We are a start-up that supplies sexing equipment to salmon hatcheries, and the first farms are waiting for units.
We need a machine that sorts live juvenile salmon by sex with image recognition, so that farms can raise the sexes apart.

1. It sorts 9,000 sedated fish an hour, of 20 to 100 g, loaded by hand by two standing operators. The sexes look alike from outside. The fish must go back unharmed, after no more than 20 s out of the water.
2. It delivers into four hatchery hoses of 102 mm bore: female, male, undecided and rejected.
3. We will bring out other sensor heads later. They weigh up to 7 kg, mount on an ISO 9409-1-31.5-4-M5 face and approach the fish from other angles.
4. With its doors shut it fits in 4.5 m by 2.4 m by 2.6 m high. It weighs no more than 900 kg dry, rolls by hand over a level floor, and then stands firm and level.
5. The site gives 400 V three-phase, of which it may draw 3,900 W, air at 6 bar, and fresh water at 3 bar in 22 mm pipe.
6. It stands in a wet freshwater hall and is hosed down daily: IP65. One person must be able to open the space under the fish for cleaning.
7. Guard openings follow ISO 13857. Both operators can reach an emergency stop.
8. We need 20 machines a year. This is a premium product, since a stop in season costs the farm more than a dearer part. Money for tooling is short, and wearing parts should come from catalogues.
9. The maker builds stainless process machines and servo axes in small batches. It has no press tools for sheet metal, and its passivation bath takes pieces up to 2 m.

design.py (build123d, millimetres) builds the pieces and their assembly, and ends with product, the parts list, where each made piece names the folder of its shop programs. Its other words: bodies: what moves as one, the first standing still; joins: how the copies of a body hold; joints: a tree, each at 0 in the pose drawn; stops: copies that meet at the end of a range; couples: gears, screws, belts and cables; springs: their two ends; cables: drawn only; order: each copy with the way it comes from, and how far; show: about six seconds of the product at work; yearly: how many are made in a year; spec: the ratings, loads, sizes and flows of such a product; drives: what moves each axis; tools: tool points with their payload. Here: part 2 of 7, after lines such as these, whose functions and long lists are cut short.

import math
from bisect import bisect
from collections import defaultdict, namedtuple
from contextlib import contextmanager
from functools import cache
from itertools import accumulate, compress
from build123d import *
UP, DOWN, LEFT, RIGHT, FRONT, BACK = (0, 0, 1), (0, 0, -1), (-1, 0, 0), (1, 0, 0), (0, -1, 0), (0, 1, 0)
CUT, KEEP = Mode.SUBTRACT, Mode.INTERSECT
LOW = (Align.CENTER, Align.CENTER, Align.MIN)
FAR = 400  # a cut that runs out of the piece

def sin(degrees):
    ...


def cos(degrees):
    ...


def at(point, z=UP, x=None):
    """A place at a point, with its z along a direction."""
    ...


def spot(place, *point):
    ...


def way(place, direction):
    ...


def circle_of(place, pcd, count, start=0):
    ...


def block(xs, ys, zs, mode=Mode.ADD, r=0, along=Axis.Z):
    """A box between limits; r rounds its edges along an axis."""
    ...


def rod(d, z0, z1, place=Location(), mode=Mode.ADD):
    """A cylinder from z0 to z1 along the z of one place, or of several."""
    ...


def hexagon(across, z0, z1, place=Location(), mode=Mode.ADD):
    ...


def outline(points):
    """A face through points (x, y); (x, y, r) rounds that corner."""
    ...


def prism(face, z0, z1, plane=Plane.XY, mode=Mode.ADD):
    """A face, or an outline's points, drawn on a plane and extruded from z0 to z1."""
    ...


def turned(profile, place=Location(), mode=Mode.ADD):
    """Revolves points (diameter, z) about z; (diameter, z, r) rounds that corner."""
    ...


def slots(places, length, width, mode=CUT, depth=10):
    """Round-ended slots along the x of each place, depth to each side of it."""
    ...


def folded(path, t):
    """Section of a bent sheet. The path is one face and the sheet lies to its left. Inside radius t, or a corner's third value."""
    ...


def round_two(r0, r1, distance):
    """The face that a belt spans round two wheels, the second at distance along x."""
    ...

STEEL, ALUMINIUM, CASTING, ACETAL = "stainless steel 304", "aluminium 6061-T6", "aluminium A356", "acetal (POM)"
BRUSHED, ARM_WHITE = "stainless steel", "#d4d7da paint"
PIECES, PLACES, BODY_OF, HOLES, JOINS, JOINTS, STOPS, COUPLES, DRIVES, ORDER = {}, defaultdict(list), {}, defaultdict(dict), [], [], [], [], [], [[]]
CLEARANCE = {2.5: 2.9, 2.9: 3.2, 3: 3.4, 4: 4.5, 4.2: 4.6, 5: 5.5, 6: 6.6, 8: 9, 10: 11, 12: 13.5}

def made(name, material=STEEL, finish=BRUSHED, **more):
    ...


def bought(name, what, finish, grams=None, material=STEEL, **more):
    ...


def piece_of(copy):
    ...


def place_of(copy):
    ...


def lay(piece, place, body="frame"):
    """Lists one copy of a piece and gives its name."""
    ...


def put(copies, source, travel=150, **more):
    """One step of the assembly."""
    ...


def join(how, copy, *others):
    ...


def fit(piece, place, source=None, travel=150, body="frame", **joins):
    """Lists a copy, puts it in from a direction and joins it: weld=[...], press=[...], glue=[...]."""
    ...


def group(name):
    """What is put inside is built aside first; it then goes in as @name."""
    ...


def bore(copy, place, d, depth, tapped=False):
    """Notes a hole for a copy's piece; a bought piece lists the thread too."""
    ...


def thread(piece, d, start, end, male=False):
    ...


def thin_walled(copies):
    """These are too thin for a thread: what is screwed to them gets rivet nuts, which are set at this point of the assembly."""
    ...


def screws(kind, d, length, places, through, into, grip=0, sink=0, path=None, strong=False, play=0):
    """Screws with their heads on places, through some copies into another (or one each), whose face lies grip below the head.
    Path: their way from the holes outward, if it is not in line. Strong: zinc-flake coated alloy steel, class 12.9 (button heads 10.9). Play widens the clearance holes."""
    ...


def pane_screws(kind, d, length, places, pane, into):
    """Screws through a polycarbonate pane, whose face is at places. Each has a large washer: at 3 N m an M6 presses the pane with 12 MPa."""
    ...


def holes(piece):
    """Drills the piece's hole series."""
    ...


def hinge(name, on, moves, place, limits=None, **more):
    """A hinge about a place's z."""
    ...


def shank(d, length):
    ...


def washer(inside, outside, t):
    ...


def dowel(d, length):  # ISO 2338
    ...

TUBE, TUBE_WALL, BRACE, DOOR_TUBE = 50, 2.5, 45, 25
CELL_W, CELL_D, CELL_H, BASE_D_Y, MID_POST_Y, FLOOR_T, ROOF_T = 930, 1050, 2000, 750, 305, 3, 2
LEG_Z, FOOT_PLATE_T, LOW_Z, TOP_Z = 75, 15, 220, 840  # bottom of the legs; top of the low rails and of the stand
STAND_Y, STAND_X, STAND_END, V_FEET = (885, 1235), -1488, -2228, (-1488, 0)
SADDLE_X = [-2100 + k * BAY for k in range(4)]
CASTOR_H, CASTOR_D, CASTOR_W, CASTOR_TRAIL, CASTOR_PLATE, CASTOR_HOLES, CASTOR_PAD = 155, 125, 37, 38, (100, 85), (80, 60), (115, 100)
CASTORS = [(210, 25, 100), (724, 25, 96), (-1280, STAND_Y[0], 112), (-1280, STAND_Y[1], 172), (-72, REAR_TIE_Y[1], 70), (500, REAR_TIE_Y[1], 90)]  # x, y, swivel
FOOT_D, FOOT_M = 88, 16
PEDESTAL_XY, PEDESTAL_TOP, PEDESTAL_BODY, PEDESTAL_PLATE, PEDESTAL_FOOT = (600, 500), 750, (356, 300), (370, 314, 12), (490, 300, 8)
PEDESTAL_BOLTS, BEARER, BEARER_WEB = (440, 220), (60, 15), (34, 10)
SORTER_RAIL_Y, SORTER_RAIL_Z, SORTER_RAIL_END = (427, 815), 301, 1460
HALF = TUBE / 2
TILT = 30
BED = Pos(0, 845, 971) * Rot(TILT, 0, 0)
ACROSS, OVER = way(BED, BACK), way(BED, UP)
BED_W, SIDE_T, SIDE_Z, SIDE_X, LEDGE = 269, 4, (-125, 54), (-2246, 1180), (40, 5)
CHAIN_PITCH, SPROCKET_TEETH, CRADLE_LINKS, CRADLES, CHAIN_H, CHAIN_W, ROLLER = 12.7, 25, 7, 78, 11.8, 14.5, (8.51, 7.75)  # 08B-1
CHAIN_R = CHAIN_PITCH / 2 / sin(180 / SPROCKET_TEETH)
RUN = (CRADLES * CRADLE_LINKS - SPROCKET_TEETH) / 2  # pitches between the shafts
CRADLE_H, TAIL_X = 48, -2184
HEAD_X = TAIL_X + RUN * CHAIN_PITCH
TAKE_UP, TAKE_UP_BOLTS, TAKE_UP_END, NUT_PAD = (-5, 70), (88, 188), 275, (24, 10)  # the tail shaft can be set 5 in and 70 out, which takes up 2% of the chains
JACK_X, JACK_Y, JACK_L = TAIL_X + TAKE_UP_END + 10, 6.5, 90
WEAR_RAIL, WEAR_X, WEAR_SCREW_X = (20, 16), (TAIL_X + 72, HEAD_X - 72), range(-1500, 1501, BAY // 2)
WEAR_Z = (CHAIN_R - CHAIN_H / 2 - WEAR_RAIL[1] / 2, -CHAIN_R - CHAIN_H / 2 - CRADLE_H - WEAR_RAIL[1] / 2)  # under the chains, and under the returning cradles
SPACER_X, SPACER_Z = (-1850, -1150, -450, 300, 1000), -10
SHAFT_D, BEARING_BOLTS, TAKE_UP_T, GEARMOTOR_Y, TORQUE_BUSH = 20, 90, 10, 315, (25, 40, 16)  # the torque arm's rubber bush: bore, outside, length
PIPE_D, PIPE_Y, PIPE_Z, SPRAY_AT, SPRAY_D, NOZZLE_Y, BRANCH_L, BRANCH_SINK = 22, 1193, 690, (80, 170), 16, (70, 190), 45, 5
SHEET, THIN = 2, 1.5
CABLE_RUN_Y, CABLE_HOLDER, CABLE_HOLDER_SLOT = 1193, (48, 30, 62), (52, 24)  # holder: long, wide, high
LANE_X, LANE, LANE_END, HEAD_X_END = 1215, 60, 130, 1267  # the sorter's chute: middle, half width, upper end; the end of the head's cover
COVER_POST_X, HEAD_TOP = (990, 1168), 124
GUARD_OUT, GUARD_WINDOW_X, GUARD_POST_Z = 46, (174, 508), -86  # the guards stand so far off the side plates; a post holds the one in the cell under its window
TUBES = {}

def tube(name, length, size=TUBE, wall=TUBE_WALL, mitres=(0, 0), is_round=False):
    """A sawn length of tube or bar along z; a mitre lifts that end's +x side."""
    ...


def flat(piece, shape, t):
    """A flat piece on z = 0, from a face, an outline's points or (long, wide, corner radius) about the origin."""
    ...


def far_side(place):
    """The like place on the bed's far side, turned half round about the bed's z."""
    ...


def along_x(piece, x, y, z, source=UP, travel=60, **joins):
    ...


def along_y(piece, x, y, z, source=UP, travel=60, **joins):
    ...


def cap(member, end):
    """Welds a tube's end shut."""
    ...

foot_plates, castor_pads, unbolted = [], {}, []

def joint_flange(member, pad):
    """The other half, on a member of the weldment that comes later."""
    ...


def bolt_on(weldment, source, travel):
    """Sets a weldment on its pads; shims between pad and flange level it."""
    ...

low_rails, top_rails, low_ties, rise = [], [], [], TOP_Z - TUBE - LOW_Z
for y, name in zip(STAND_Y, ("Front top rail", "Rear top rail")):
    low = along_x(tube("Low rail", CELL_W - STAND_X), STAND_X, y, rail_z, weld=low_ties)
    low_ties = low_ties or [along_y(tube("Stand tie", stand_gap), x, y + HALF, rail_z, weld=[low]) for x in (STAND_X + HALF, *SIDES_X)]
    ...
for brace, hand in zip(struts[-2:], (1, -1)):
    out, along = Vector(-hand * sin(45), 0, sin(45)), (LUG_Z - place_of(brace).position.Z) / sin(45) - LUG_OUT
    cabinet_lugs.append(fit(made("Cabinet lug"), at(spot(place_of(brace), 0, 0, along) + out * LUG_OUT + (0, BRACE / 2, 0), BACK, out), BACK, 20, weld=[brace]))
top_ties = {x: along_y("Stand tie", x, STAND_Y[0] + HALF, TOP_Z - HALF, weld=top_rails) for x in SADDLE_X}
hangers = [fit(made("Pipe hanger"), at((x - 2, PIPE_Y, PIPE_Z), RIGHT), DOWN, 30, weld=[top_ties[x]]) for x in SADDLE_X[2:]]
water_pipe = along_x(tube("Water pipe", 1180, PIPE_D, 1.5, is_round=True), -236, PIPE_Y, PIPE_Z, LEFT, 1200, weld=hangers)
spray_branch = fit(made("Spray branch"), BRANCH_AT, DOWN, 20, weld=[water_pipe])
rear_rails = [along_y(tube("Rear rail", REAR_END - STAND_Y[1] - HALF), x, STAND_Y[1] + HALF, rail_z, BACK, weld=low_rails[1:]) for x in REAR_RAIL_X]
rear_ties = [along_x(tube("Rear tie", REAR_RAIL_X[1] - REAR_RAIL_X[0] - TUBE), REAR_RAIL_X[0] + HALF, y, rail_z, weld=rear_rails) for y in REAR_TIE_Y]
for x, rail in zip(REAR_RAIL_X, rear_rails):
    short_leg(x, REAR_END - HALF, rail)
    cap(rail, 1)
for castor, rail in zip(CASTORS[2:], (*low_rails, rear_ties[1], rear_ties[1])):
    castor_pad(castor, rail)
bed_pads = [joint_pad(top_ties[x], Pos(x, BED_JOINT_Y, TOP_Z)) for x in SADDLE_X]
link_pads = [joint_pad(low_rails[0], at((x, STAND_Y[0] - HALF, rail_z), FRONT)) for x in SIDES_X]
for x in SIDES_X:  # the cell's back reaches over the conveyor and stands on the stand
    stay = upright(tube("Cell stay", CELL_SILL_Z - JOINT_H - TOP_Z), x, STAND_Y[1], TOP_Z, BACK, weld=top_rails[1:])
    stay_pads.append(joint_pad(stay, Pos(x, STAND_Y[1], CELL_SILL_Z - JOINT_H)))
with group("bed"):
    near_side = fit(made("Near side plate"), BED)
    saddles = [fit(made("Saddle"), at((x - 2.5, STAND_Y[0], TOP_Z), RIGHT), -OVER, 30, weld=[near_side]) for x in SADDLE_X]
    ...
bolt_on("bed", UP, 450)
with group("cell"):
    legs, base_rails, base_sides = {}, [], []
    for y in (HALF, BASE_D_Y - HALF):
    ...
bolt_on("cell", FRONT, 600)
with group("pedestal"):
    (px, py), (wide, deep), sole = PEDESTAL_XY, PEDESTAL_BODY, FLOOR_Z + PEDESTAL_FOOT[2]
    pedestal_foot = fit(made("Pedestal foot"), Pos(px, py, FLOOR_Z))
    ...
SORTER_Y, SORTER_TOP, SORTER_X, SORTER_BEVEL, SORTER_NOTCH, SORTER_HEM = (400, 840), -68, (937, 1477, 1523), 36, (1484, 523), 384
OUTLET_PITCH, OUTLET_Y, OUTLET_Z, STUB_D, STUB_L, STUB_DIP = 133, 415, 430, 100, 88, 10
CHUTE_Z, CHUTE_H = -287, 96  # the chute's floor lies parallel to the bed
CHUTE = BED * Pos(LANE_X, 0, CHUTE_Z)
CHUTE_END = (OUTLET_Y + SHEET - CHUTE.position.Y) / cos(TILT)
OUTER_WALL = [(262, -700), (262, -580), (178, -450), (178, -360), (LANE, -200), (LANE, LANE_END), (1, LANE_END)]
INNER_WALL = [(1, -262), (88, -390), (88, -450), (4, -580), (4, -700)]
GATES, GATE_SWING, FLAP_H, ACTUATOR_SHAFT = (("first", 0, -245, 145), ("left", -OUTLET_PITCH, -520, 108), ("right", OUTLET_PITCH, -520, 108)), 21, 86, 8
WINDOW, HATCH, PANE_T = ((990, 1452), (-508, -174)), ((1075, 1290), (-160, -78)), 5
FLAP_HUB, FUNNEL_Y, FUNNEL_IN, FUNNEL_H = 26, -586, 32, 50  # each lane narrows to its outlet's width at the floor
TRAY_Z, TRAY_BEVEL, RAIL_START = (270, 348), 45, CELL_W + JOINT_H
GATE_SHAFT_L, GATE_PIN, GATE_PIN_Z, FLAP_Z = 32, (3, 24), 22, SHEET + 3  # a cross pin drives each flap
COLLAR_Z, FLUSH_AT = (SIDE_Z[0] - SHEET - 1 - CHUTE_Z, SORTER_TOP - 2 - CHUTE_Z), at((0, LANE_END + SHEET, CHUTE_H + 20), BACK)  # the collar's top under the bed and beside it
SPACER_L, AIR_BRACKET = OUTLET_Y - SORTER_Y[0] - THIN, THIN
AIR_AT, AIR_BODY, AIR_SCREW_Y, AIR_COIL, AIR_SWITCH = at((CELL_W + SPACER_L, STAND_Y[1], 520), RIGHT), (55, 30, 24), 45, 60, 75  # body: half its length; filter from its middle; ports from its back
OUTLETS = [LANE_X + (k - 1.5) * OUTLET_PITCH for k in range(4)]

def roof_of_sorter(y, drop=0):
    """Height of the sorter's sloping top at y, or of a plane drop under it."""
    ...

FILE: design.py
def collar_wall(path):  # stands on the chute's walls and shuts the way to the cradles
    wall = Plane(CHUTE.inverse() * at((0, SORTER_Y[1] + SHEET + 1, 0), BACK))
    with BuildPart() as collar:
        prism(folded(path, SHEET), CHUTE_H, COLLAR_Z[1])
        block((-FAR, FAR), (-2, FAR), (COLLAR_Z[0], FAR), CUT, 4, Axis.X)
        split(bisect_by=wall, keep=Keep.TOP)
        rod(SPRAY_D - 3, -SHEET, 0, FLUSH_AT, CUT)
    return collar.part


def make_chute_collar():
    return collar_wall([(-LANE, -200), (-LANE, LANE_END), (LANE + SHEET, LANE_END)])


def make_collar_side():
    return collar_wall([(LANE, LANE_END), (LANE, -200)])


FUNNEL_ANGLE = math.degrees(math.atan2(FUNNEL_IN, FUNNEL_Y - CHUTE_END))


def make_outlet_funnel():
    reach = lambda z: (FUNNEL_Y - CHUTE_END - z * math.tan(math.radians(TILT))) / cos(FUNNEL_ANGLE) - 1
    return flat("Outlet funnel", [(0, 0), (reach(0), 0), (reach(FUNNEL_H), FUNNEL_H), (0, FUNNEL_H, 6)], SHEET)


def make_sorter_back():
    y, (left, bevel, right) = SORTER_Y[1], SORTER_X
    top = roof_of_sorter(y + SHEET, THIN)
    with BuildPart() as back:
        prism(folded([(y + SHEET, SORTER_RAIL_Z - 20), (y + SHEET, top), (y + SHEET - 34 * cos(TILT), top - 34 * sin(TILT))], SHEET), left + 2, right - 2, Plane.YZ)
        prism([(bevel - 6, top + 9), (bevel - 6, top - 24), (bevel + 12, top - 24), (right, top - 10 - SORTER_BEVEL / cos(TILT)), (right, top + 9)], -y - 9, -y + 50, Plane.XZ, CUT)
        block((left, RAIL_START + 12), (y - 1, y + 9), (0, SORTER_RAIL_Z + HALF + 4), CUT)  # clears the rail's flange
        sill = CHUTE.position.Z + (y - CHUTE.position.Y) * math.tan(math.radians(TILT))
        for half, zs in ((LANE + SHEET, (sill, sill + 160)), (LANE + 7, (sill - 8, sill + 4))):  # the chute comes through
            block((LANE_X - half, LANE_X + half), (y - 1, y + 9), zs, CUT)
        columns = [x for x in range(left + 40, right - 20, 26) if abs(x - LANE_X) > LANE + 20]
        for first, length, heights in ((0, 110, (760, 630, 500, 370)), (1, 110, (695, 565, 435))):
            slots([at((x, y, z), BACK, UP) for x in columns[first::2] for z in heights], length, 11)
        holes("Sorter back")
    return back.part


def make_sorter_cover():
    (front, back), (left, bevel, right) = SORTER_Y, SORTER_X
    top = roof_of_sorter(front)
    with BuildPart() as cover:
        prism(folded([(back - 2, roof_of_sorter(back - 2)), (front, top), (front, SORTER_HEM)], THIN), left, right, Plane.YZ)
        block((bevel, right), (0, 2 * back), (top - 4, 2 * top), CUT)
        prism([(bevel, top - 4), (right, top - SORTER_BEVEL / cos(TILT)), (right, top - 4)], -front - 9, -front + 9, Plane.XZ, CUT)
        block((left, SORTER_NOTCH[0]), (0, front + 9), (0, SORTER_NOTCH[1]), CUT)
        for (xs, ys), (in_x, in_y) in ((WINDOW, (25, 25)), (HATCH, (46, 10))):
            prism(outline([(x, y, 6) for x, y in ((xs[0] + in_x, ys[0] + in_y), (xs[1] - in_x, ys[0] + in_y), (xs[1] - in_x, ys[1] - in_y), (xs[0] + in_x, ys[1] - in_y))]), SORTER_TOP - 5, SORTER_TOP + 5, Plane(BED), CUT)
        holes("Sorter cover")
    return cover.part


def make_sorter_right_side():
    _, bevel, right = SORTER_X
    with BuildPart() as blank:
        prism(folded([(right, -700), (right, SORTER_TOP - SORTER_BEVEL), (bevel + 1, SORTER_TOP - 0.8)], THIN), -100, 900, Plane(BED * at((0, 0, 0), FRONT)))
        block((0, 2 * right), (SORTER_Y[0] + THIN, SORTER_Y[1] - 2), (SORTER_HEM, 2000), KEEP)
    with BuildPart() as side:  # its edges are square to the sheet
        add(Solid.thicken(Shell([face for face in blank.faces() if face.normal_at().X > 0.3 and face.area > 1000]), -THIN))
    return side.part


def make_sorter_left_side():
    front, back = SORTER_Y[0] + 4, SORTER_Y[1] - 2
    return flat("Sorter left side", [(front, SORTER_NOTCH[1]), (OUTLET_Y + 20, SORTER_HEM, 6), (back, SORTER_HEM, 6), (back, roof_of_sorter(back, THIN)), (front, roof_of_sorter(front, THIN))], THIN)


def make_sorter_tray():
    front, right = SORTER_Y[0], SORTER_X[2] - 5
    with BuildPart() as tray:
        prism(folded([(RAIL_START + 12, front), (right - TRAY_BEVEL, front), (right, front + TRAY_BEVEL), (right, SORTER_Y[1] - 1)], SHEET), *TRAY_Z)
        holes("Sorter tray")
    return tray.part


def pane(piece, limits):
    (x0, x1), (y0, y1) = limits
    return flat(piece, (x1 - x0, y1 - y0, 6), PANE_T)


def make_sorter_window():
    return pane("Sorter window", WINDOW)


def make_sorter_hatch():
    return pane("Sorter hatch", HATCH)


def flap_outline(length):
    return [(-FLAP_HUB / 2, -9), (FLAP_HUB / 2, -9), (FLAP_HUB / 2, 10), (2, length), (-2, length), (-FLAP_HUB / 2, 10)]


def flap(piece, length):
    with BuildPart() as blade:
        prism(flap_outline(length), 0, FLAP_H)
        holes(piece)
    return blade.part


def make_long_flap():
    return flap("Long flap", GATES[0][3])


def make_short_flap():
    return flap("Short flap", GATES[1][3])


def make_gate_actuator():
    with BuildPart() as case:
        turned([(ACTUATOR_SHAFT + 0.1, 0), (50, 0), (50, -44), (46, -48), (0, -48), (0, -30), (ACTUATOR_SHAFT + 0.1, -30)])
        holes("Gate actuator")
    return case.part


def make_gate_actuator_shaft():
    with BuildPart() as shaft:
        rod(ACTUATOR_SHAFT, -29.9, GATE_SHAFT_L)
        rod(GATE_PIN[0], -ACTUATOR_SHAFT, ACTUATOR_SHAFT, at((0, 0, GATE_PIN_Z), RIGHT), CUT)
    return shaft.part


def make_gate_pin():
    return dowel(*GATE_PIN)


def make_air_regulator():
    """Its back lies on z = 0 and its y is up; the air runs toward -x, through the filter and then the dump valve."""
    half, apart, axis = AIR_BODY
    with BuildPart() as unit:
        block((-20, 20), (-AIR_SCREW_Y - 10, AIR_SCREW_Y + 10), (0, AIR_BRACKET), r=5)  # bracket
        block((-half, half), (-20, 20), (AIR_BRACKET, 2 * axis - AIR_BRACKET), r=3)
        turned([(0, -108), (8, -108), (8, -95), (36, -95, 10), (36, 0), (30, 0), (30, 65, 3), (0, 65)], at((apart, 0, axis), BACK))  # drain, bowl and knob
        rod(40, axis, 60, Pos(apart, 0))  # gauge
        block((-apart - 15, 15 - apart), (20, AIR_COIL), (axis - 15, axis + 15), r=3, along=Axis.Y)  # coil
        rod(16, -60, 0, at((-apart, 0, axis), BACK))  # silencer
        rod(22, axis, AIR_SWITCH, Pos(-apart, 0))  # pressure switch
        holes("Air regulator")
    return unit.part


def make_valve_block():
    with BuildPart() as valves:
        block((-50, 50), (-22, 22), (0, 20))
        for x in (-22, 0, 22):
            block((x - 9, x + 9), (-40, 20), (20, 48), r=2)
        holes("Valve block")
    return valves.part


with group("sorter"):
    sorter_rails = [along_x(tube("Front sorter rail", SORTER_RAIL_END - RAIL_START), RAIL_START, SORTER_RAIL_Y[0], SORTER_RAIL_Z, None)]
    outlet_wall = fit(made("Outlet wall"), Pos(0, OUTLET_Y, 0), UP, 30, weld=sorter_rails)
    for x in OUTLETS:
        fit(tube("Outlet stub", STUB_L, STUB_D, 2, (STUB_DIP, 0), True), at((x, OUTLET_Y, OUTLET_Z), (0, -cos(STUB_DIP), -sin(STUB_DIP)), (0, sin(STUB_DIP), -cos(STUB_DIP))), FRONT, 30, weld=[outlet_wall])
    cover_spacers = [along_y(tube("Cover spacer", SPACER_L, 14, 0, is_round=True), x, SORTER_Y[0] + THIN, 540, FRONT, 20, weld=[outlet_wall]) for x in (962, 1026)]
    chute = fit(made("Chute floor"), CHUTE * Pos(0, 0, -SHEET), BACK, 30, weld=[outlet_wall])
    for x, inward in ((INNER_WALL[-1][0] + 2 * SHEET, 1), (OUTLET_PITCH - SHEET / 2, -1), (OUTLET_PITCH + SHEET / 2, 1), (OUTER_WALL[0][0], -1)):
        for hand in (-1, 1):
            fit(made("Outlet funnel"), CHUTE * Pos(hand * (x + inward * SHEET / 2), FUNNEL_Y) * Rot(0, 0, hand * inward * FUNNEL_ANGLE - 90) * at((0, SHEET / 2, 0), FRONT), UP, 130, weld=[chute])
    walls = [fit(made(name), CHUTE, UP, 130, weld=[chute]) for name in ("Left island wall", "Right island wall", "Left chute wall", "Right chute wall")]
    for _, x, *_ in GATES[1:]:
        fit(made("Chute divider"), CHUTE * at((x - SHEET / 2, 0, 0), RIGHT), UP, 130, weld=[chute])
    sorter_back = fit(made("Sorter back"), Location(), ACROSS, 400, weld=walls[2:])
    sorter_rails.append(along_x(tube("Rear sorter rail", SORTER_RAIL_END - RAIL_START), RAIL_START, SORTER_RAIL_Y[1], SORTER_RAIL_Z, DOWN, 60, weld=[sorter_back]))
    collar = fit(made("Chute collar"), CHUTE, ACROSS, 40, weld=walls[2:])
    fit(made("Collar side"), CHUTE, RIGHT, 20, weld=[walls[3], collar])
    flush_stub = fit(tube("Flush stub", 40, SPRAY_D, 1.5, is_round=True), CHUTE * FLUSH_AT, ACROSS, 10, weld=[collar])
    for rail, pad in zip(sorter_rails, sorter_pads):
        cap(rail, 1)
        joint_flange(rail, pad)
air_spacers = [fit("Cover spacer", AIR_AT * at((0, side * AIR_SCREW_Y, 0), DOWN), RIGHT, 20, weld=struts[:1]) for side in (-1, 1)]
bolt_on("sorter", RIGHT, 400)

# The welding is done: rivet nuts, cable holders, feet, castors and pedestal.
thin_walled(copy for copy in BODY_OF if piece_of(copy) in TUBES and TUBES[piece_of(copy)].wall)
for x in SADDLE_X[:-1]:
    holder = fit(bought("Cable holder", "cable holder with a hinged bow, for a bundle of {} x {}".format(*CABLE_HOLDER_SLOT), "black plastic", 14, "PA6"), Pos(x, CABLE_RUN_Y, TOP_Z), UP, 20)
    screws("Button screw", 5, 12, circle_of(Pos(x, STAND_Y[1], TOP_Z + 4), CABLE_HOLDER[0] - 16, 2), [holder], top_rails[1], 4)
thread(bought("Levelling foot", f"levelling foot M{FOOT_M}, stainless, base {FOOT_D}, 800 kg", BRUSHED), FOOT_M, (0, 0, 44), (0, 0, 110), True)
feet = [lay("Levelling foot", Pos(place_of(pad).position.X, place_of(pad).position.Y, 0)) for pad in foot_plates]
put(feet, DOWN, 55)
for pad in foot_plates:
    bore(pad, place_of(pad) * Pos(0, 0, FOOT_PLATE_T), FOOT_M, FOOT_PLATE_T + 4, True)
CASTOR = "swivel castor, top plate 100 x 85, 125 x 37 nylon, 200 kg"
for k, (x, y, swivel) in enumerate(CASTORS, 1):
    place, pad = Pos(x, y, CASTOR_H), castor_pads[x, y, swivel]
    hinge(f"castor {k}", "frame", f"castor {k}", place)
    hinge(f"wheel {k}", f"castor {k}", f"wheel {k}", place * Rot(0, 0, swivel) * at((-CASTOR_TRAIL, 0, CASTOR_D / 2 - CASTOR_H), BACK))
    top, *_ = put([lay(bought("Castor plate", CASTOR, BRUSHED, 304), place), lay(bought("Castor fork", CASTOR, BRUSHED, 430), place * Rot(0, 0, swivel), f"castor {k}"),
                   lay(bought("Castor wheel", CASTOR, "#efe9d2 plastic", 305, "PA6"), place * Rot(0, 0, swivel), f"wheel {k}")], DOWN, 30)
    for j in (-1, 1):
        screws("Button screw", 8, 16, [place * at((i * CASTOR_HOLES[0] / 2, j * CASTOR_HOLES[1] / 2, -3), DOWN) for i in (-1, 1)], [top], pad, 3, path=[(0, 0, -19), (0, 100 * j, 0)] if swivel > 120 else None)
put("@pedestal", FRONT, 700)
for side, bearer in zip((-1, 1), bearers):
    screws("Hexagon bolt", 12, 25, [Pos(px + i * PEDESTAL_BOLTS[0] / 2, py + side * PEDESTAL_BOLTS[1] / 2, sole) for i in (-1, 1)], [pedestal_foot, floor], bearer, PEDESTAL_FOOT[2] + FLOOR_T)

ACTUATOR = "rotary vane air actuator 2 N m at 6 bar, with position sensors, end stops set to 42 degrees and a cross hole in its shaft"
for name, x, y, length in GATES:
    place, body = CHUTE * Pos(x, y, -SHEET), f"{name} gate"
    aim = place * Rot(0, 0, GATE_SWING)
    case, shaft = put([lay(bought("Gate actuator", ACTUATOR, "aluminium", 220, "aluminium"), place), lay(bought("Gate actuator shaft", ACTUATOR, "bright steel", 30), aim, body)], None, path=[-OVER * (GATE_SHAFT_L + 1), (0, -30, -60)])
    bore(chute, place * Pos(0, 0, SHEET), ACTUATOR_SHAFT + 2, SHEET)
    screws("Button screw", 4, 10, circle_of(place * Pos(0, 0, SHEET), 36, 2), [chute], case, SHEET)
    blade = fit(made("Long flap" if name == "first" else "Short flap", ACETAL, "white plastic"), aim * Pos(0, 0, FLAP_Z), OVER, GATE_SHAFT_L + 5, body)
    bore(blade, place_of(blade) * Rot(180, 0, 0), ACTUATOR_SHAFT, GATE_SHAFT_L - FLAP_Z + 2)
    pin_at = aim * at((0, 0, GATE_PIN_Z), RIGHT)
    bore(blade, pin_at * Pos(0, 0, FLAP_HUB / 2), GATE_PIN[0], FLAP_HUB)
    fit(bought("Gate pin", "ISO2338 {}x{}".format(*GATE_PIN), BRUSHED), pin_at * Pos(0, 0, -GATE_PIN[1] / 2), way(pin_at, UP), FLAP_HUB + 2, body, press=[shaft])
    hinge(body, "frame", body, place, (-2 * GATE_SWING, 0))
    DRIVES.append({"joint": body, "by": [case, shaft], "rated": 2, "peak": 2, "speed": 400, "brake": False})
VALVES_AT = Pos(1040, SORTER_RAIL_Y[1] - 2, SORTER_RAIL_Z + HALF)
valves = fit(bought("Valve block", "manifold of three pneumatic solenoid valves 5/2, 24 V DC 1.5 W", "aluminium", 420, "aluminium"), VALVES_AT, UP, 30)
screws("Cap screw", 5, 35, [VALVES_AT * Pos(x, -4, 20) for x in (-42, 42)], [valves], sorter_rails[1], 20)
AIR_UNIT = "air filter regulator G1/4, 6 bar, with automatic drain, gauge, pressure switch and 24 V dump valve with silencer, IP65"  # in the open, on the stand's rear post
air_regulator = fit(bought("Air regulator", AIR_UNIT, "aluminium", 700, "aluminium"), AIR_AT, RIGHT, 30)
screws("Button screw", 5, 8, [AIR_AT * Pos(0, side * AIR_SCREW_Y, AIR_BRACKET) for side in (-1, 1)], [air_regulator], air_spacers, AIR_BRACKET)
tray = fit(made("Sorter tray"), Location(), (1, -1, 0), 30)
screws("Hexagon bolt", 6, 20, [at((x, SORTER_Y[0], SORTER_RAIL_Z), FRONT) for x in (1031, 1181)], [tray], sorter_rails[0], SHEET)

with group("sorter cover"):
    sorter_cover = fit(made("Sorter cover"), Location())
    fit(made("Sorter right side"), Location(), (1, 1, 0), 30, weld=[sorter_cover])
    fit(made("Sorter left side"), at((SORTER_X[0], 0, 0), RIGHT), DOWN, 30, weld=[sorter_cover])
    for name, (xs, ys), points in (("Sorter window", WINDOW, [(i * 218, j * 154) for i in (-1, 1) for j in (-1, 1)]), ("Sorter hatch", HATCH, [(-84, 0), (84, 0)])):
        place = BED * Pos(sum(xs) / 2, sum(ys) / 2, SORTER_TOP)
        pane_screws("Tapping screw", 4.2, 13, [place * Pos(*p, PANE_T) for p in points], fit(made(name, "PC", "clear"), place, OVER, 20), sorter_cover)
put("@sorter cover", None, path=[[0, -15, 0], [0, -150, 150], [0, -500, 150]])
for spacer in cover_spacers:
    screws("Button screw", 5, 8, [place_of(spacer) * at((0, 0, -THIN), DOWN)], [sorter_cover], spacer, THIN)
screws("Tapping screw", 4.2, 13, [BED * Pos(x, -64, SORTER_TOP) for x in (962, 1026)], [sorter_cover], sorter_back, THIN)


CRADLE_L, CRADLE_W, CRADLE_WALL, CRADLE_JOG, GROOVE, CRADLE_DRAFT = 244, 87, 3, 10, (-15, 20), 1
TAB, CRADLE_SCREW_Z, SCREW_RIB, FIRST_LINK = (22, 17, 1.5), 10, ((7.6, 16.2), (3, 14)), 3.5
# The tabs fall in turn on outer and on inner links. The far chain is set one cradle on, so that each cradle lies between one tab of each kind.
TAB_OUT, CRADLE_Z = (CHAIN_W / 2, 11.3 / 2), CHAIN_H / 2  # a tab's outside from the chain's middle, on an outer and on an inner link
CHAIN_Y = (BED_W - CRADLE_L + sum(TAB_OUT)) / 2 - TAB[2]
CRADLE_Y = [CHAIN_Y - out + TAB[2] for out in TAB_OUT]
SPROCKET_T, SPROCKET_HUB, SPROCKET_L, KEY = 7.2, 60, 28, (6, 25, 3.5)  # key DIN 6885 A: wide, long, depth in the shaft
KEY_Y = CHAIN_Y + SPROCKET_L / 2 - SPROCKET_T / 2
HOLLOW_L, TORQUE_ARM = 112, (HEAD_X - SPACER_X[-1], SPACER_Z)
SHAFT_Y, HEAD_SHAFT_END, GEAR_KEY_Y = -43, GEARMOTOR_Y + HOLLOW_L, GEARMOTOR_Y + 55
GUIDE_RIB, GUIDE_LIP, RAIL_LEAD = (7.2, 1.5), (CRADLE_Y[0] - SIDE_T + 0.2, 12), (30, 45)  # wide, high; mitre and bevel of the rails' lead-ins
GUARD_X, GUARD_Z, SLOT_PITCH, SLOT_W, HAND_HOLE, HAND_X = (-2237, -3), -96, 25, 8, (114, 22), 425
RAIL_X, RAIL_TOP, CELL_RUN, GUARD_SCREW_X = (TAIL_X + 4, -348), 111, (SPRAY_AT[0] + 20, 900), (-2050, -1200, -500, -300, -30)
GUARD_PLAY = 0.5  # wider holes take up the scatter of the guards' long rows of screws
SKIRT_Z, SKIRT_SCREW_X, TAIL_R, TAIL_SCREWS = (772, 864), (-2198, -1475, -752, -29), 123, [(x, -60) for x in (-48, -5)]
TAIL_END, TONGUE_END = 78, 160  # the tail guard's tongue stays over the first belly pan for the whole take-up
HOOD_AT, HOOD_L, HOOD_RISE, CAMERA_POST = BED * Pos(-354, 0, 99) * Rot(0, -30, 0), 290, 140, (85, 210)
TUNNEL_X, TUNNEL_TOP = (-44, 0), 132  # it joins the hood to the cell's wall
# A flap hangs in the hood, 77 mm before the tunnel; a hand that rides in on the cradles swings it and stops the belt
TRIP_AXIS, TRIP_L, TRIP_ROD, TRIP_LUG_Y, TRIP_SWITCH = (260, -16), 90, 8, 5, (68, 28, 30)
TRIP_AT = BED * Pos(spot(BED.inverse() * HOOD_AT, TRIP_AXIS[0], 0, TRIP_AXIS[1]))
TRIP_GAP = HOOD_L - SHEET - TRIP_AXIS[0]
TRIP_SWING = 30 + math.degrees(math.asin(TRIP_GAP / math.hypot(TRIP_L, TRIP_ROD / 2 + SHEET)) - math.atan2(TRIP_ROD / 2 + SHEET, TRIP_L))  # until it meets the hood's end
HEAD_BEVEL, HEAD_Y, HEAD_LOW = 45, (-48, BED_W), SIDE_Z[0] - SHEET
CHEEK_LAP, CHEEK_SCREWS, DRIVER_HOLE = (44, 28), [(1030, 42), (1169, 44)], 10  # the far cheek laps the side plate down to these heights
# At 0.5 bar each fan nozzle mists the fish with 0.5 l/min, and 7 l/min flush the chute at 0.9 m/s.
WATER_BAR, NOZZLE_BORE, RESTRICTOR, VALVE_X, REGULATOR_X, STRAINER_X = 0.5, 1.2, 5, -251, -427, -520
CORD_Y, CORD_Z, SWITCH_X, CORD_D, TENSIONER_X, WATER_HOSE = 285, 162, -2222, 4, -990, 16


def on_chain(links):
    """The place on the chain's pitch line so many pitches past the top of the tail sprocket; z points out of the loop."""
    half_turns, rest = divmod(links, RUN + SPROCKET_TEETH / 2)
    start = Pos(TAIL_X, 0, 0) if half_turns % 2 == 0 else Pos(HEAD_X, 0, 0) * Rot(0, 180, 0)
    return start * Pos(min(rest, RUN) * CHAIN_PITCH, 0, 0) * Rot(0, max(rest - RUN, 0) * 360 / SPROCKET_TEETH, 0) * Pos(0, 0, CHAIN_R)


CARRIERS = [on_chain(FIRST_LINK + k * CRADLE_LINKS) for k in range(CRADLES)]


# ---------------------------------------------------------------- conveyor: pieces

def cradle_body(inset):
    """The cradle's outside, or with an inset the room under it."""
    half, (x, z), jog, middle, drop = CRADLE_W / 2 - inset, GROOVE, CRADLE_JOG, CRADLE_L / 2, inset * 1.2
    with BuildPart() as body:
        with BuildSketch():
            Polygon((-half - jog, inset), (half - jog, inset), (half - jog, middle - 8), (half, middle + 8), (half, CRADLE_L - inset), (-half, CRADLE_L - inset), (-half, middle + 8), (-half - jog, middle - 8), align=None)
        extrude(amount=CRADLE_H - inset, taper=CRADLE_DRAFT)  # draft
        with BuildPart(mode=CUT):
            prism([(x - 2, z - drop), (x + 2, z - drop), (x + 72, z + 37 - drop), (x - 32, z + 37 - drop)], -CRADLE_L - 1, 1, Plane.XZ)  # the V
            prism([(-1, z + 4 - drop), (62, z + 4 - drop), (middle + 8, z + 37 - drop), (-1, z + 37 - drop)], -CRADLE_W, x, Plane.YZ)  # the near flank is cut down for the probe
            if not inset:
                prism([(-2, 0), (CRADLE_WALL + 1, 0), (CRADLE_WALL + 0.2, CRADLE_H - 4), (-2, CRADLE_H - 4)], -CRADLE_W, CRADLE_W, Plane.YZ, CUT)  # the fish's nose rests here
        for y in (0, CRADLE_L) if inset else ():
            with BuildPart(mode=CUT):  # a closed channel whose cheeks the screw bites
                for (wide, long), taper, mode in zip(SCREW_RIB, (-0.5, 0.5), (Mode.ADD, CUT)):
                    extrude(Pos(0, y, CRADLE_SCREW_Z - 4) * Face.make_rect(wide, 2 * long), amount=CRADLE_H, taper=taper, mode=mode)
    return body.part


def make_cradle():
    with BuildPart() as cradle:
        add(cradle_body(0))
        add(cradle_body(CRADLE_WALL), mode=CUT)
        holes("Cradle")
    return cradle.part


def make_chain(hand):
    """Attachment chain about y = 0; its link plates are drawn as two bands."""
    out = -1 if hand == "Near" else 1
    with BuildPart() as chain:
        for side in (-1, 1):
            band = round_two(CHAIN_R + CHAIN_H / 2, CHAIN_R + CHAIN_H / 2, HEAD_X - TAIL_X) - round_two(CHAIN_R - CHAIN_H / 2, CHAIN_R - CHAIN_H / 2, HEAD_X - TAIL_X)
            prism(Pos(TAIL_X, 0) * band, *sorted((side * ROLLER[1] / 2, side * CHAIN_W / 2)), Plane.XZ)
        with Locations(*[carrier * Pos(0, out * (TAB_OUT[(k + (hand == "Far")) % 2] - TAB[2] / 2), 2) for k, carrier in enumerate(CARRIERS)]):
            Box(TAB[0], TAB[2], TAB[1] + CRADLE_Z - 2, align=LOW)
        holes(f"{hand} chain")
    with BuildPart() as roller:
        rod(ROLLER[0], -ROLLER[1] / 2, ROLLER[1] / 2, at((0, 0, 0), BACK))
    return Part([*chain.solids(), *(roller.solid().moved(on_chain(k)) for k in range(CRADLES * CRADLE_LINKS))])


def make_sprocket():
    with BuildPart() as sprocket:
        rod(2 * CHAIN_R + 5.5, -SPROCKET_T / 2, SPROCKET_T / 2)
        gap = outline([(-4.3, 0), (4.3, 0), (5.6, 4), (-5.6, 4)]) + Face(Wire.make_circle(4.3))
        prism(Sketch([Rot(0, 0, 360 * k / SPROCKET_TEETH - 90) * Pos(0, CHAIN_R) * gap for k in range(SPROCKET_TEETH)]), -SPROCKET_T, SPROCKET_T, mode=CUT)
        rod(SPROCKET_HUB, 0, SPROCKET_L - SPROCKET_T / 2)
        rod(SHAFT_D, -FAR, FAR, mode=CUT)
        block((0, SHAFT_D / 2 + 2.8), (-KEY[0] / 2, KEY[0] / 2), (-FAR, FAR), CUT)
        holes("Sprocket")
    return sprocket.part


def conveyor_shaft(end, keys):
    """Bright bar along z, which is the bed's y."""
    with BuildPart() as shaft:
        rod(SHAFT_D - 0.02, SHAFT_Y, end)
        slots([at((SHAFT_D / 2, 0, z), RIGHT, UP) for z in keys], KEY[1], KEY[0], depth=KEY[2])
    return shaft.part


SPROCKET_KEYS = (KEY_Y, BED_W - KEY_Y)


def make_tail_shaft():
    return conveyor_shaft(BED_W - SHAFT_Y, SPROCKET_KEYS)


def make_head_shaft():
    return conveyor_shaft(HEAD_SHAFT_END, (*SPROCKET_KEYS, GEAR_KEY_Y))


def make_parallel_key():
    with BuildPart() as key:
        slots([Location()], KEY[1], KEY[0], Mode.ADD, KEY[0] / 2)
    return key.part


def make_bearing_housing():  # UCFL204
    with BuildPart() as housing:
        for turn in (0, 180):
            prism(Rot(0, 0, turn) * round_two(30, 11.5, BEARING_BOLTS / 2), 0, 11)
        turned([(0, 0), (58, 0), (56, 25.5), (0, 25.5)])
        rod(29.7, -1, 30, mode=CUT)
        holes("Bearing housing")
    return housing.part


def make_bearing_insert():
    with BuildPart() as ring:
        rod(29.6, 2.3, 33.3)
        rod(SHAFT_D, 0, 40, mode=CUT)
        holes("Bearing insert")
    return ring.part


def make_take_up_plate():
    with BuildPart() as slide:
        block((-57, TAKE_UP_END), (-32, 32), (0, TAKE_UP_T), r=8)
        rod(SHAFT_D + 4, 0, TAKE_UP_T, mode=CUT)
        slots([Pos(x + sum(TAKE_UP) / 2, 0) for x in TAKE_UP_BOLTS], CLEARANCE[10] + TAKE_UP[1] - TAKE_UP[0], CLEARANCE[10])
        holes("Take-up plate")
    return slide.part


def make_gearmotor():
    with BuildPart() as case:
        prism(Rot(0, 0, math.degrees(math.atan2(*TORQUE_ARM[::-1]))) * round_two(56, 24, math.hypot(*TORQUE_ARM)), 0, 8)  # torque arm
        rod(52, 0, TORQUE_BUSH[2], Pos(*TORQUE_ARM))
        rod(TORQUE_BUSH[1], 0, TORQUE_BUSH[2], Pos(*TORQUE_ARM), CUT)
        block((-32, 50), (-48, 50), (8, 100), r=14)
        turned([(0, 40), (70, 40), (70, 110), (120, 112), (138, 124), (138, 310, 16), (0, 310)], at((10, 0, 84), FRONT))
        block((70, 125), (-230, -150), (50, 118), r=6)  # terminal box
        rod(35.2, -1, FAR / 4 + 1, mode=CUT)
        holes("Gearmotor")
    return case.part


def make_gearmotor_output():
    with BuildPart() as hollow:
        rod(35, 0, HOLLOW_L)
        rod(SHAFT_D, 0, HOLLOW_L, mode=CUT)
        block((0, SHAFT_D / 2 + 2.8), (-KEY[0] / 2, KEY[0] / 2), (0, HOLLOW_L), CUT)
        holes("Gearmotor output")
    return hollow.part


def make_torque_bush():
    return washer(TORQUE_BUSH[0] - 0.3, TORQUE_BUSH[1] + 0.4, TORQUE_BUSH[2])


def rail_section(piece):
    """The near rails bear the slope's side load: one by a rib between the chain's plates, the other by a lip at the cradles' ends."""
    wide, top, middle, (rib, high), (lip, tall) = WEAR_RAIL[0], WEAR_RAIL[1] / 2, CHAIN_Y - SIDE_T, GUIDE_RIB, GUIDE_LIP
    crown = {"Wear rail": [(0, top)], "Chain guide": [(middle + rib / 2, top), (middle + rib / 2, top + high), (middle - rib / 2, top + high), (middle - rib / 2, top), (0, top)],
             "Return guide": [(lip, top), (lip, top + tall), (0, top + tall)]}
    return [(0, -top), (wide, -top), (wide, top), *crown[piece]]


def make_rail(piece):
    half, (mitre, bevel) = (WEAR_X[1] - WEAR_X[0]) / 2, (math.tan(math.radians(angle)) for angle in RAIL_LEAD)
    with BuildPart() as rail:
        prism(rail_section(piece), -half - 20, half + 20, Plane.YZ)
        for end in (-1, 1):
            split(bisect_by=Plane((end * half, 0, 0), z_dir=(end, mitre, bevel)), keep=Keep.BOTTOM)
        holes(piece)
    return rail.part


def on_side(hand):
    """Gives the bed's y of a distance outward from that side plate."""
    return lambda out: -out if hand == "Near" else BED_W + out


def guard_sheet(hand, xs, top):
    y = on_side(hand)
    path = [(y(6), top), (y(GUARD_OUT), top), (y(GUARD_OUT), GUARD_Z)]
    prism(folded(path if hand == "Near" else path[::-1], SHEET), *xs, Plane.YZ)
    return y(GUARD_OUT)


def make_slotted_guard(hand):
    middle, top = sum(GUARD_X) / 2, SIDE_Z[1] + 2 * SHEET
    with BuildPart() as guard:
        y = guard_sheet(hand, GUARD_X, top)
        columns = [k for k in range(-43, 44) if abs(abs(k) * SLOT_PITCH - HAND_X) > 2.5 * SLOT_PITCH]
        upright_slot = lambda k, z: at((middle + k * SLOT_PITCH, y, z), BACK, UP)
        slots([upright_slot(k, z) for k in columns if k % 2 == 0 for z in (10, -54)], 46, SLOT_W)
        slots([upright_slot(k, -27) for k in columns if k % 2], 88, SLOT_W)
        slots([at((middle + side * HAND_X, y, -28), BACK) for side in (-1, 1)], *HAND_HOLE)
        rod(SLOT_W, -5, 5, [at((middle + side * HAND_X + k * SLOT_PITCH, y, z), BACK) for side in (-1, 1) for z, ks in ((24, (-1, 1)), (-71, range(-2, 3))) for k in ks], CUT)
        holes(f"{hand} slotted guard")
    return guard.part


def make_cell_guard():
    with BuildPart() as guard:
        y = guard_sheet("Near", CELL_RUN, SIDE_Z[1] + SHEET)
        block(GUARD_WINDOW_X, (y - 5, y + 5), (-44, 16), CUT, 6, Axis.Y)
        holes("Cell guard")
    return guard.part


def guide_rail(piece, hand, xs):
    y, foot = on_side(hand), SIDE_Z[1]
    path = [(y(LEDGE[0] - 2), foot), (y(-SHEET), foot), (y(-SHEET), RAIL_TOP)]
    with BuildPart() as rail:
        prism(folded(path if hand == "Near" else path[::-1], SHEET), *xs, Plane.YZ)
        if xs == RAIL_X:  # its corner clears the hood
            prism([(xs[1], RAIL_TOP - 25), (xs[1], RAIL_TOP), (xs[1] - 15, RAIL_TOP)], -FAR, FAR, Plane.XZ, CUT)
        holes(piece)
    return rail.part


def make_guide_rail(hand):
    return guide_rail(f"{hand} guide rail", hand, RAIL_X)


def make_cell_guide_rail():
    return guide_rail("Cell guide rail", "Far", (CELL_RUN[0], CELL_W - TUBE - 5))


def make_skirt():
    return flat("Skirt", (GUARD_X[1] - GUARD_X[0], SKIRT_Z[1] - SKIRT_Z[0], 3), SHEET)


def arch(r):
    """Section of a sheet rolled half round, open toward +x."""
    return (round_two(r, r, FAR) - round_two(r - SHEET, r - SHEET, FAR)) & Pos(FAR / 2 - r - 1, 0) * Face.make_rect(FAR, FAR)


def make_tail_guard():
    with BuildPart() as shell:
        prism(arch(TAIL_R), -BED_W, 0, Plane.XZ)
        block((TAIL_END, FAR), (-FAR, FAR), (0, FAR), CUT)
        block((TONGUE_END, FAR), (-FAR, FAR), (-FAR, 0), CUT)
        for ys in ((0, SIDE_T + 1), (BED_W - SIDE_T - 1, BED_W)):  # the tongue runs between the side plates
            block((5, FAR), ys, (-FAR, 0), CUT)
    return shell.part


def make_tail_cheek():
    with BuildPart() as cheek:
        prism(round_two(TAIL_R, TAIL_R, 200), 0, SHEET)
        block((TAIL_END, FAR), (-FAR, FAR), (0, SHEET), CUT)
        block((-60, FAR), (-33, 33), (0, SHEET), CUT, 4)  # clears the take-up plate
        block((-60, FAR), (SIDE_Z[1] - LEDGE[1] - 1, SIDE_Z[1] + SHEET + 3), (0, SHEET), CUT, 2)  # and the ledge
        slots([Pos(-72, -10) * Rot(0, 0, 90)], 82, 14)
        (first, z), (last, _) = TAIL_SCREWS
        slots([Pos((first + last + sum(TAKE_UP)) / 2, z)], last - first + TAKE_UP[1] - TAKE_UP[0] + CLEARANCE[4], CLEARANCE[4])  # the guard follows the take-up
    return cheek.part


def make_switch_bracket():
    with BuildPart() as bracket:
        prism(folded([(124, CORD_Z + 22), (0, CORD_Z + 22), (0, math.sqrt(TAIL_R ** 2 - (SWITCH_X + 3 - TAIL_X) ** 2))], 3), -CORD_Y - 22, -CORD_Y + 50, Plane.XZ)
        holes("Switch bracket")
    return bracket.part


def make_switch_gusset():
    foot, root = SWITCH_X + 3 - TAIL_X, 12
    with BuildPart() as gusset:
        prism([(foot, 0), (root, 0), (root, TAIL_R + 6), (foot + 6, CORD_Z + 16), (foot, CORD_Z + 16)], 0, 3)
        prism(round_two(TAIL_R + 0.1, TAIL_R + 0.1, FAR), 0, 3, mode=CUT)
    return gusset.part


def make_cord_switch():
    with BuildPart() as case:
        block((0, 70), (-20, 20), (-19, 19), r=4, along=Axis.X)
        hexagon(20, -22, 0, ALONG_THE_BED)  # gland
        holes("Cord switch")
    return case.part


ALONG_THE_BED = at((0, 0, 0), RIGHT)


def make_cord_switch_head():
    with BuildPart() as head:
        block((70, 98), (-17, 17), (-17, 17), r=5, along=Axis.X)
        rod(18, 98, 112, ALONG_THE_BED)
        rod(16, 17, 34, at((82, 0, 0), DOWN))  # reset knob
    return head.part


def make_cord_switch_eye():
    with BuildPart() as eye:
        rod(9, 112, 141, ALONG_THE_BED)
        with Locations(at((151, 0, 0), BACK)):
            Torus(11, 3)
    return eye.part


def make_eye_bolt():
    with BuildPart() as eye:
        turned([*shank(6, 12), (18, 0), (16, 6), (0, 6)])
        with Locations(at((0, 0, 17), BACK)):
            Torus(11, 3.5)
    return eye.part


def make_cord_tensioner():  # it grips the cord at both ends, and a worm inside draws up to 100 mm of it in
    with BuildPart() as tensioner:
        turned([(CORD_D, -47), (22, -47, 6), (22, 47, 6), (CORD_D, 47)])
    return tensioner.part


def make_cord_grip():
    with BuildPart() as grip:
        turned([(CORD_D, 0), (11, 0), (11, 14), (15, 14), (15, 34, 3), (CORD_D, 34)])
    return grip.part


def make_hood():
    """The rolled crown; it ends on z = 0, in a seam with each flat side."""
    r = BED_W / 2
    with BuildPart() as hood:
        prism(Pos(r, HOOD_RISE - r) * Rot(0, 0, -90) * arch(r), 0, HOOD_L, Plane.YZ)
        split(bisect_by=Plane.XY, keep=Keep.TOP)
        rod(26, HOOD_RISE - 9, FAR, Pos(CAMERA_X, BED_W / 2), CUT)  # the camera looks through here
    return hood.part


def make_hood_side(hand):
    """Its foot is folded outward and lies on the ledge."""
    y, (first, last), foot, steep = on_side(hand), HOOD_FOOT_X, SIDE_Z[1], cos(30) / sin(30)
    path = [(y(LEDGE[0] - SHEET), foot), (y(-SHEET), foot), (y(-SHEET), FAR)]
    (x0, z0), (x1, z1) = seam = [(p.X, p.Z) for p in (spot(BED.inverse() * HOOD_AT, x, 0, 0) for x in (0, HOOD_L))]
    with BuildPart() as side:
        prism(folded(path if hand == "Near" else path[::-1], SHEET), x0, last, Plane.YZ)
        prism([(first, 0), (first, z0 - (first - x0) * steep), *seam, (last, z1 - (last - x1) * steep), (last, 0)], -FAR, FAR, Plane.XZ, KEEP)
        holes(f"{hand} hood side")
    return side.part


CAMERA_X, HOOD_FOOT_X = CAMERA_POST[0] + DOOR_TUBE / 2 + 22, (-335, -8)


def make_hood_end():
    r, foot = BED_W / 2 - SHEET - 0.2, (TUNNEL_TOP - spot(BED.inverse() * HOOD_AT, HOOD_L - SHEET, 0, 0).Z) / cos(30)  # it stands on the tunnel
    with BuildPart() as end:
        prism(Rot(0, 0, -90) * round_two(r, r, 200), 0, SHEET)
        block((SHEET - BED_W / 2, BED_W / 2 - SHEET), (-FAR, BED_W / 2 - HOOD_RISE), (0, SHEET))  # below the crown it lies against the flat sides
        block((-FAR, FAR), (-FAR, foot - HOOD_RISE + BED_W / 2), (0, SHEET), CUT)
    return end.part


def make_hood_tunnel():
    near, far = SHEET, BED_W - SHEET
    with BuildPart() as tunnel:
        prism(folded([(far, SIDE_Z[1] + SHEET), (far, TUNNEL_TOP), (near, TUNNEL_TOP), (near, SIDE_Z[1] + SHEET)], SHEET), *TUNNEL_X, Plane.YZ)
    return tunnel.part


def make_trip_flap():
    """Its x runs across the bed and its y up; its wide part rests on the lug's finger."""
    far = BED_W - SHEET - 1
    return flat("Trip flap", [(TRIP_LUG_Y + 4, 4), (TRIP_LUG_Y + 4, -22), (TRIP_LUG_Y, -22), (TRIP_LUG_Y, -TRIP_L, 6), (far, -TRIP_L, 6), (far, 4)], SHEET)


def make_trip_lug():
    root = [tuple(spot(Rot(0, 0, 30), TRIP_GAP, y, 0))[:2] for y in (-10, 10)]
    with BuildPart() as lug:
        prism([(-10, -35, 3), (TRIP_ROD / 2, -35), (TRIP_ROD / 2, -10), *root, (-10, 6, 8)], 0, 3)
        rod(TRIP_ROD + 0.4, 0, 3, mode=CUT)
    return lug.part


def make_trip_switch():
    long, wide, high = TRIP_SWITCH
    with BuildPart() as case:
        block((wide / 2 - long, wide / 2), (-wide / 2, wide / 2), (0, high), r=4)
        rod(16.1, 0, high, mode=CUT)
        holes("Trip switch")
    return case.part


def make_trip_switch_hub():
    with BuildPart() as hub:
        turned([(TRIP_ROD + 0.05, 0.3), (16, 0.3), (16, TRIP_SWITCH[2] + 0.3), (20, TRIP_SWITCH[2] + 0.3), (20, TRIP_SWITCH[2] + 10), (TRIP_ROD + 0.05, TRIP_SWITCH[2] + 10)])
        holes("Trip switch hub")
    return hub.part


def make_hood_rib():  # under the camera's post
    with BuildPart() as rib:
        rod(BED_W - 2 * SHEET - 0.2, 0, 3)
        block((-FAR, FAR), (-FAR, BED_W / 2 - 35), (0, 3), CUT)
    return rib.part


def make_camera():
    with BuildPart() as camera:
        block((-22, 22), (-22, 22), (30, 150), r=7)
        rod(36, 1, 30)
        turned([(0, 150), (38, 150), (38, 172), (30, 176), (30, 190), (0, 190)])
        holes("Camera")
    return camera.part


def make_line_lamp():
    with BuildPart() as lamp:
        block((-56, 56), (-9, 9), (0, 14), r=3, along=Axis.X)
        holes("Line lamp")
    return lamp.part


def head_outline(low):
    return [(HEAD_X_END, low), (HEAD_X_END, HEAD_TOP - HEAD_BEVEL), (HEAD_X_END - HEAD_BEVEL, HEAD_TOP), (SORTER_X[0], HEAD_TOP)]


def make_head_cover():
    with BuildPart() as cover:
        prism(folded(head_outline(HEAD_LOW), SHEET), -HEAD_Y[1], -HEAD_Y[0], Plane.XZ)
        block((HEAD_X_END - 5, HEAD_X_END + 5), (HEAD_Y[0], HEAD_Y[0] + 10), (-FAR, SORTER_TOP + 2), CUT)  # clears the sorter
        holes("Head cover")
    return cover.part


def make_near_head_cheek():
    return flat("Near head cheek", [*head_outline(SORTER_TOP + 2), (SORTER_X[0], SORTER_TOP + 2)], SHEET)


def make_far_head_cheek():
    """It lies on the side plate, covers the shaft's slot and goes behind the bearing; its folded end meets the cell's corner plate."""
    start, step, (high, low), top = SORTER_X[0], CHEEK_SCREWS[0][0] - 30, CHEEK_LAP, BEARING_BOLTS / 2 + NUT_PAD[0] / 2 + 3
    left, right = (HEAD_X + side * (NUT_PAD[0] / 2 + 3) for side in (-1, 1))
    with BuildPart() as cheek:
        prism(folded([(start, BED_W + LEDGE[0]), (start, BED_W), (HEAD_X_END, BED_W)], SHEET), HEAD_LOW, HEAD_TOP)
        prism([*head_outline(HEAD_LOW), (start, high), (step, high), (step, low, 6), (left, low, 6), (left, top, 3), (right, top, 3), (right, HEAD_LOW, 6)], -FAR, 0, Plane.XZ, KEEP)
        holes("Far head cheek")
    return cheek.part


def make_hole_plug():  # hollow, so that its wall gives by an eighth
    with BuildPart() as plug:
        turned([(0, 0), (DRIVER_HOLE - 2.8, 0), (DRIVER_HOLE - 2.8, -SIDE_T), (DRIVER_HOLE + 0.4, -SIDE_T), (DRIVER_HOLE + 0.4, 0), (DRIVER_HOLE + 3, 0), (DRIVER_HOLE + 2, 1.5), (0, 1.5)])
    return plug.part


def make_strainer():
    with BuildPart() as strainer:
        rod(30, -36, 36)
        leg = at((0, 0, 0), (0, -1, 0.5), RIGHT)
        rod(27, 0, 34, leg)
        hexagon(22, 34, 44, leg)  # cap of the sieve
        rod(PIPE_D, 14, 36, [Location(), Rot(180, 0, 0)], CUT)
        rod(PIPE_D - 4, -14, 14, mode=CUT)
    return strainer.part


def hose_coupling(pipe, bore=12):
    """The pipe ends on z = 0, and the hose on z = 6."""
    with BuildPart() as coupling:
        turned([(pipe, -16), (pipe + 6, -16), (pipe + 6, 6), (WATER_HOSE + 6, 9), (WATER_HOSE + 6, 26), (WATER_HOSE, 26), (WATER_HOSE, 6), (bore, 6), (bore, 0), (pipe, 0)])
    return coupling.part


def make_pipe_coupling():
    return hose_coupling(PIPE_D, RESTRICTOR)


def make_spray_coupling():
    return hose_coupling(SPRAY_D)


def make_spray_nozzle():
    with BuildPart() as nozzle:
        hexagon(10, 0, 5)
        turned([(0, -5), (6, -5), (6, 0), (8, 5), (8, 9), (0, 9)])
        turned([(0, -5), (3, -5), (3, 7), (NOZZLE_BORE, 8), (NOZZLE_BORE, 9), (0, 9)], mode=CUT)
    return nozzle.part


def make_water_regulator():
    with BuildPart() as regulator:
        rod(28, -30, 30)
        turned([(0, 0), (26, 0), (26, 18), (20, 20), (20, 36, 4), (0, 36)], at((0, 0, 0), BACK))  # spring cap
        rod(PIPE_D, 14, 30, [Location(), Rot(180, 0, 0)], CUT)
        rod(PIPE_D - 4, -14, 14, mode=CUT)
    return regulator.part


def make_water_valve():
    with BuildPart() as valve:
        rod(32, -36, 36)
        block((-20, 20), (-18, 30), (-20, 20), r=5, along=Axis.Y)
        block((-16, 16), (30, 70), (-26, 26), r=4, along=Axis.Y)  # coil
        block((-20, 20), (16, 24), (-28, 28), r=4, along=Axis.Y)  # the bonnet's flange and its four screws
        rod(7, 24, 28, [at((x, 0, z), BACK) for x in (-14, 14) for z in (-24, 24)])
        for end in (-36, 26):
            hexagon(33, end, end + 10)
        rod(PIPE_D, 15, 36, [Location(), Rot(180, 0, 0)], CUT)
        rod(PIPE_D - 4, -15, 15, mode=CUT)
    return valve.part


# ---------------------------------------------------------------- conveyor: assembly

OUTWARD = {"Near": -ACROSS, "Far": ACROSS}
chains, wear_mid = {}, sum(WEAR_X) / 2
for hand, side in zip(OUTWARD, sides):
    for z, name in zip(WEAR_Z, ("Chain guide", "Return guide") if hand == "Near" else ("Wear rail", "Wear rail")):
        place = BED * Pos(wear_mid, SIDE_T, z)
        place = place if hand == "Near" else far_side(place)
        rail = fit(made(name, "HDPE", "white plastic"), place, OVER if z > 0 else LEFT, 40 if z > 0 else 3350)
        screws("Tapping screw", 4.2, 19, [place * at((x, -SIDE_T, 0), FRONT) for x in WEAR_SCREW_X], [side], rail, SIDE_T, path=[OUTWARD[hand] * 36, (-30, 0, 0)] if z < 0 else None)

FLANGE_BEARING = "oval flanged bearing unit UCFL204, shaft 20, bolts 90 apart, stainless"
sprockets = {}
for end, x, phase, source in (("tail", TAIL_X, 0, LEFT), ("head", HEAD_X, 180 / SPROCKET_TEETH, RIGHT)):
    body, axis = f"{end} shaft", BED * Pos(x, 0, 0) * Rot(0, phase, 0) * at((0, 0, 0), BACK, UP)
    with group(body):
        shaft = fit(made(f"{end.title()} shaft"), axis, body=body)
        key_at = lambda z: axis * at((SHAFT_D / 2 - KEY[2] + KEY[0] / 2, 0, z), RIGHT, UP)
        for hand, z, seat in (("Near", KEY_Y, axis * Pos(0, 0, CHAIN_Y)), ("Far", BED_W - KEY_Y, axis * Pos(0, 0, BED_W - CHAIN_Y) * Rot(180, 0, 0))):
            fit(bought("Parallel key", "parallel key DIN6885 A 6 x 6 x 25, stainless", BRUSHED), key_at(z), way(axis, RIGHT), 10, body)
            sprockets[end, hand] = fit(bought("Sprocket", f"sprocket 08B-1, {SPROCKET_TEETH} teeth, bore 20, keyway 6, stainless", BRUSHED), seat, OUTWARD[hand], 200, body)
            screws("Set screw", 6, 20, [seat * at((0, SPROCKET_HUB / 2, 16), BACK)], [], sprockets[end, hand])
    put(f"@{body}", source, 130)
    hinge(body, "frame", body, axis)
    for hand, side, lug in zip(OUTWARD, sides, jack_lugs):
        y, out = on_side(hand), (0, -1 if hand == "Near" else 1, 0)
        seat, pads = BED * at((x, y(0), 0), out, UP if end == "head" else RIGHT), nut_pads[end, side]
        if end == "tail":
            holder = fit(made("Take-up plate"), seat, OUTWARD[hand], 45)
            screws("Hexagon bolt", 10, 25, [seat * Pos(d, 0, TAKE_UP_T) for d in TAKE_UP_BOLTS], [side], pads, TAKE_UP_T + SIDE_T)
            screws("Hexagon bolt", 6, JACK_L, [BED * at((x + TAKE_UP_END + JACK_L, y(JACK_Y), 0), RIGHT)], [], lug, x + TAKE_UP_END + JACK_L - JACK_X - 10)  # jacks the plate to tighten the chain
        seat = seat * Pos(0, 0, TAKE_UP_T if end == "tail" else NUT_PAD[1])
        housing, insert = put([lay(bought("Bearing housing", FLANGE_BEARING, BRUSHED, 390), seat), lay(bought("Bearing insert", FLANGE_BEARING, "bright steel", 70), seat, body)], OUTWARD[hand], 160 if (end, hand) == ("head", "Far") else 45)
        bolts = circle_of(seat * Pos(0, 0, 11), BEARING_BOLTS, 2)
        if end == "tail":
            screws("Hexagon bolt", 10, 20, bolts, [housing], holder, 11)
        else:
            screws("Hexagon bolt", 10, 25, bolts, [housing, side], pads, 11)
        screws("Set screw", 5, 8, [seat * at((0, SHAFT_D / 2 + 8, 29.5), BACK)], [], insert)

made("Cradle", ACETAL, "white plastic")
seats = [BED * CARRIERS[k] * Pos(0, CRADLE_Y[k % 2], CRADLE_Z) for k in range(-CRADLES // 2, CRADLES // 2)]
cradles = [lay("Cradle", seat) for seat in seats]
returning = [way(seat, UP).dot(OVER) < -0.99 for seat in seats]
for cradle in compress(cradles, returning):  # the return run slides in along its rails; the others are set on the chains
    put(cradle, LEFT, round(place_of(cradle).position.X - TAIL_X) + 150)
for hand, y in (("Near", CHAIN_Y), ("Far", BED_W - CHAIN_Y)):
    what = f"stainless roller chain 08B-1, {CRADLES * CRADLE_LINKS} pitches, with an upright attachment on every {CRADLE_LINKS}th link, outer and inner in turn"
    chains[hand] = put(lay(bought(f"{hand} chain", what, BRUSHED, 5100), BED * Pos(0, y, 0)), None, in_place="wound")
    COUPLES.append({"follows": "tail shaft", "drive": "head shaft", "between": [sprockets["tail", hand], sprockets["head", hand]], "belt": chains[hand]})
for cradle in compress(cradles, [not low for low in returning]):
    put(cradle, way(place_of(cradle), UP), 20)
for hand, side, y, out in zip(OUTWARD, sides, (-TAB[2], CRADLE_L + TAB[2]), (FRONT, BACK)):
    heads = [seat * at((0, y, CRADLE_SCREW_Z), out) for seat in seats]
    behind_cell = [-300 < head.position.X < (HEAD_X if hand == "Near" else COVER_POST_X[0]) and (head.position.X < COVER_POST_X[0] or way(seat, UP).Z < 0) for head, seat in zip(heads, seats)]
    behind_plate = [(BED.inverse() * head).position.Z < SIDE_Z[1] + 6 for head in heads]
    for lift in (0, 19, 27):
        picked = [k for k in range(CRADLES) if behind_cell[k] * (27 if behind_plate[k] else 19) == lift]
        screws("Tapping screw", 4.2, 13, [heads[k] for k in picked], [chains[hand]], [cradles[k] for k in picked], TAB[2], path=[OUTWARD[hand] * lift, (-30, 0, 0)] if lift else None)
    for head in (head for head, low in zip(heads, behind_plate) if low):
        bore(side, head * Pos(0, 0, 15), DRIVER_HOLE, 15)  # for the driver, and to wash out
        x, _, z = (BED.inverse() * head).position
        if hand == "Far" and GUARD_X[1] < x < HEAD_X:  # no guard stands before these
            fit(bought("Hole plug", f"sealing plug for a {DRIVER_HOLE} mm hole", "grey rubber", None, "rubber EPDM"), BED * at((x, BED_W, z), BACK), ACROSS, 10, press=[side])

GEARMOTOR = "wash-down geared motor 0.37 kW, 400 V 1.1 A, 30 to 1, 47 rpm, 55 N m, hollow shaft 20, with encoder and torque arm"
fit("Parallel key", key_at(GEAR_KEY_Y), way(axis, RIGHT), 10, "head shaft")
GEARMOTOR_AT = BED * at((HEAD_X, GEARMOTOR_Y, 0), BACK, LEFT)
with group("gearmotor"):  # it rides on the shaft; only its torque arm's rubber bush touches the bed
    gearmotor, hollow = put([lay(bought("Gearmotor", GEARMOTOR, BRUSHED, 14400), GEARMOTOR_AT), lay(bought("Gearmotor output", GEARMOTOR, "bright steel", 550), axis * Pos(0, 0, GEARMOTOR_Y), "head shaft")], None)
    bush = fit(bought("Torque bush", "rubber bush {} x {} x {}".format(*TORQUE_BUSH), "black rubber", None, "rubber EPDM"), GEARMOTOR_AT * Pos(*TORQUE_ARM), -ACROSS, 20, press=[gearmotor])
put("@gearmotor", ACROSS, 120)
join("press", bush, motor_post)
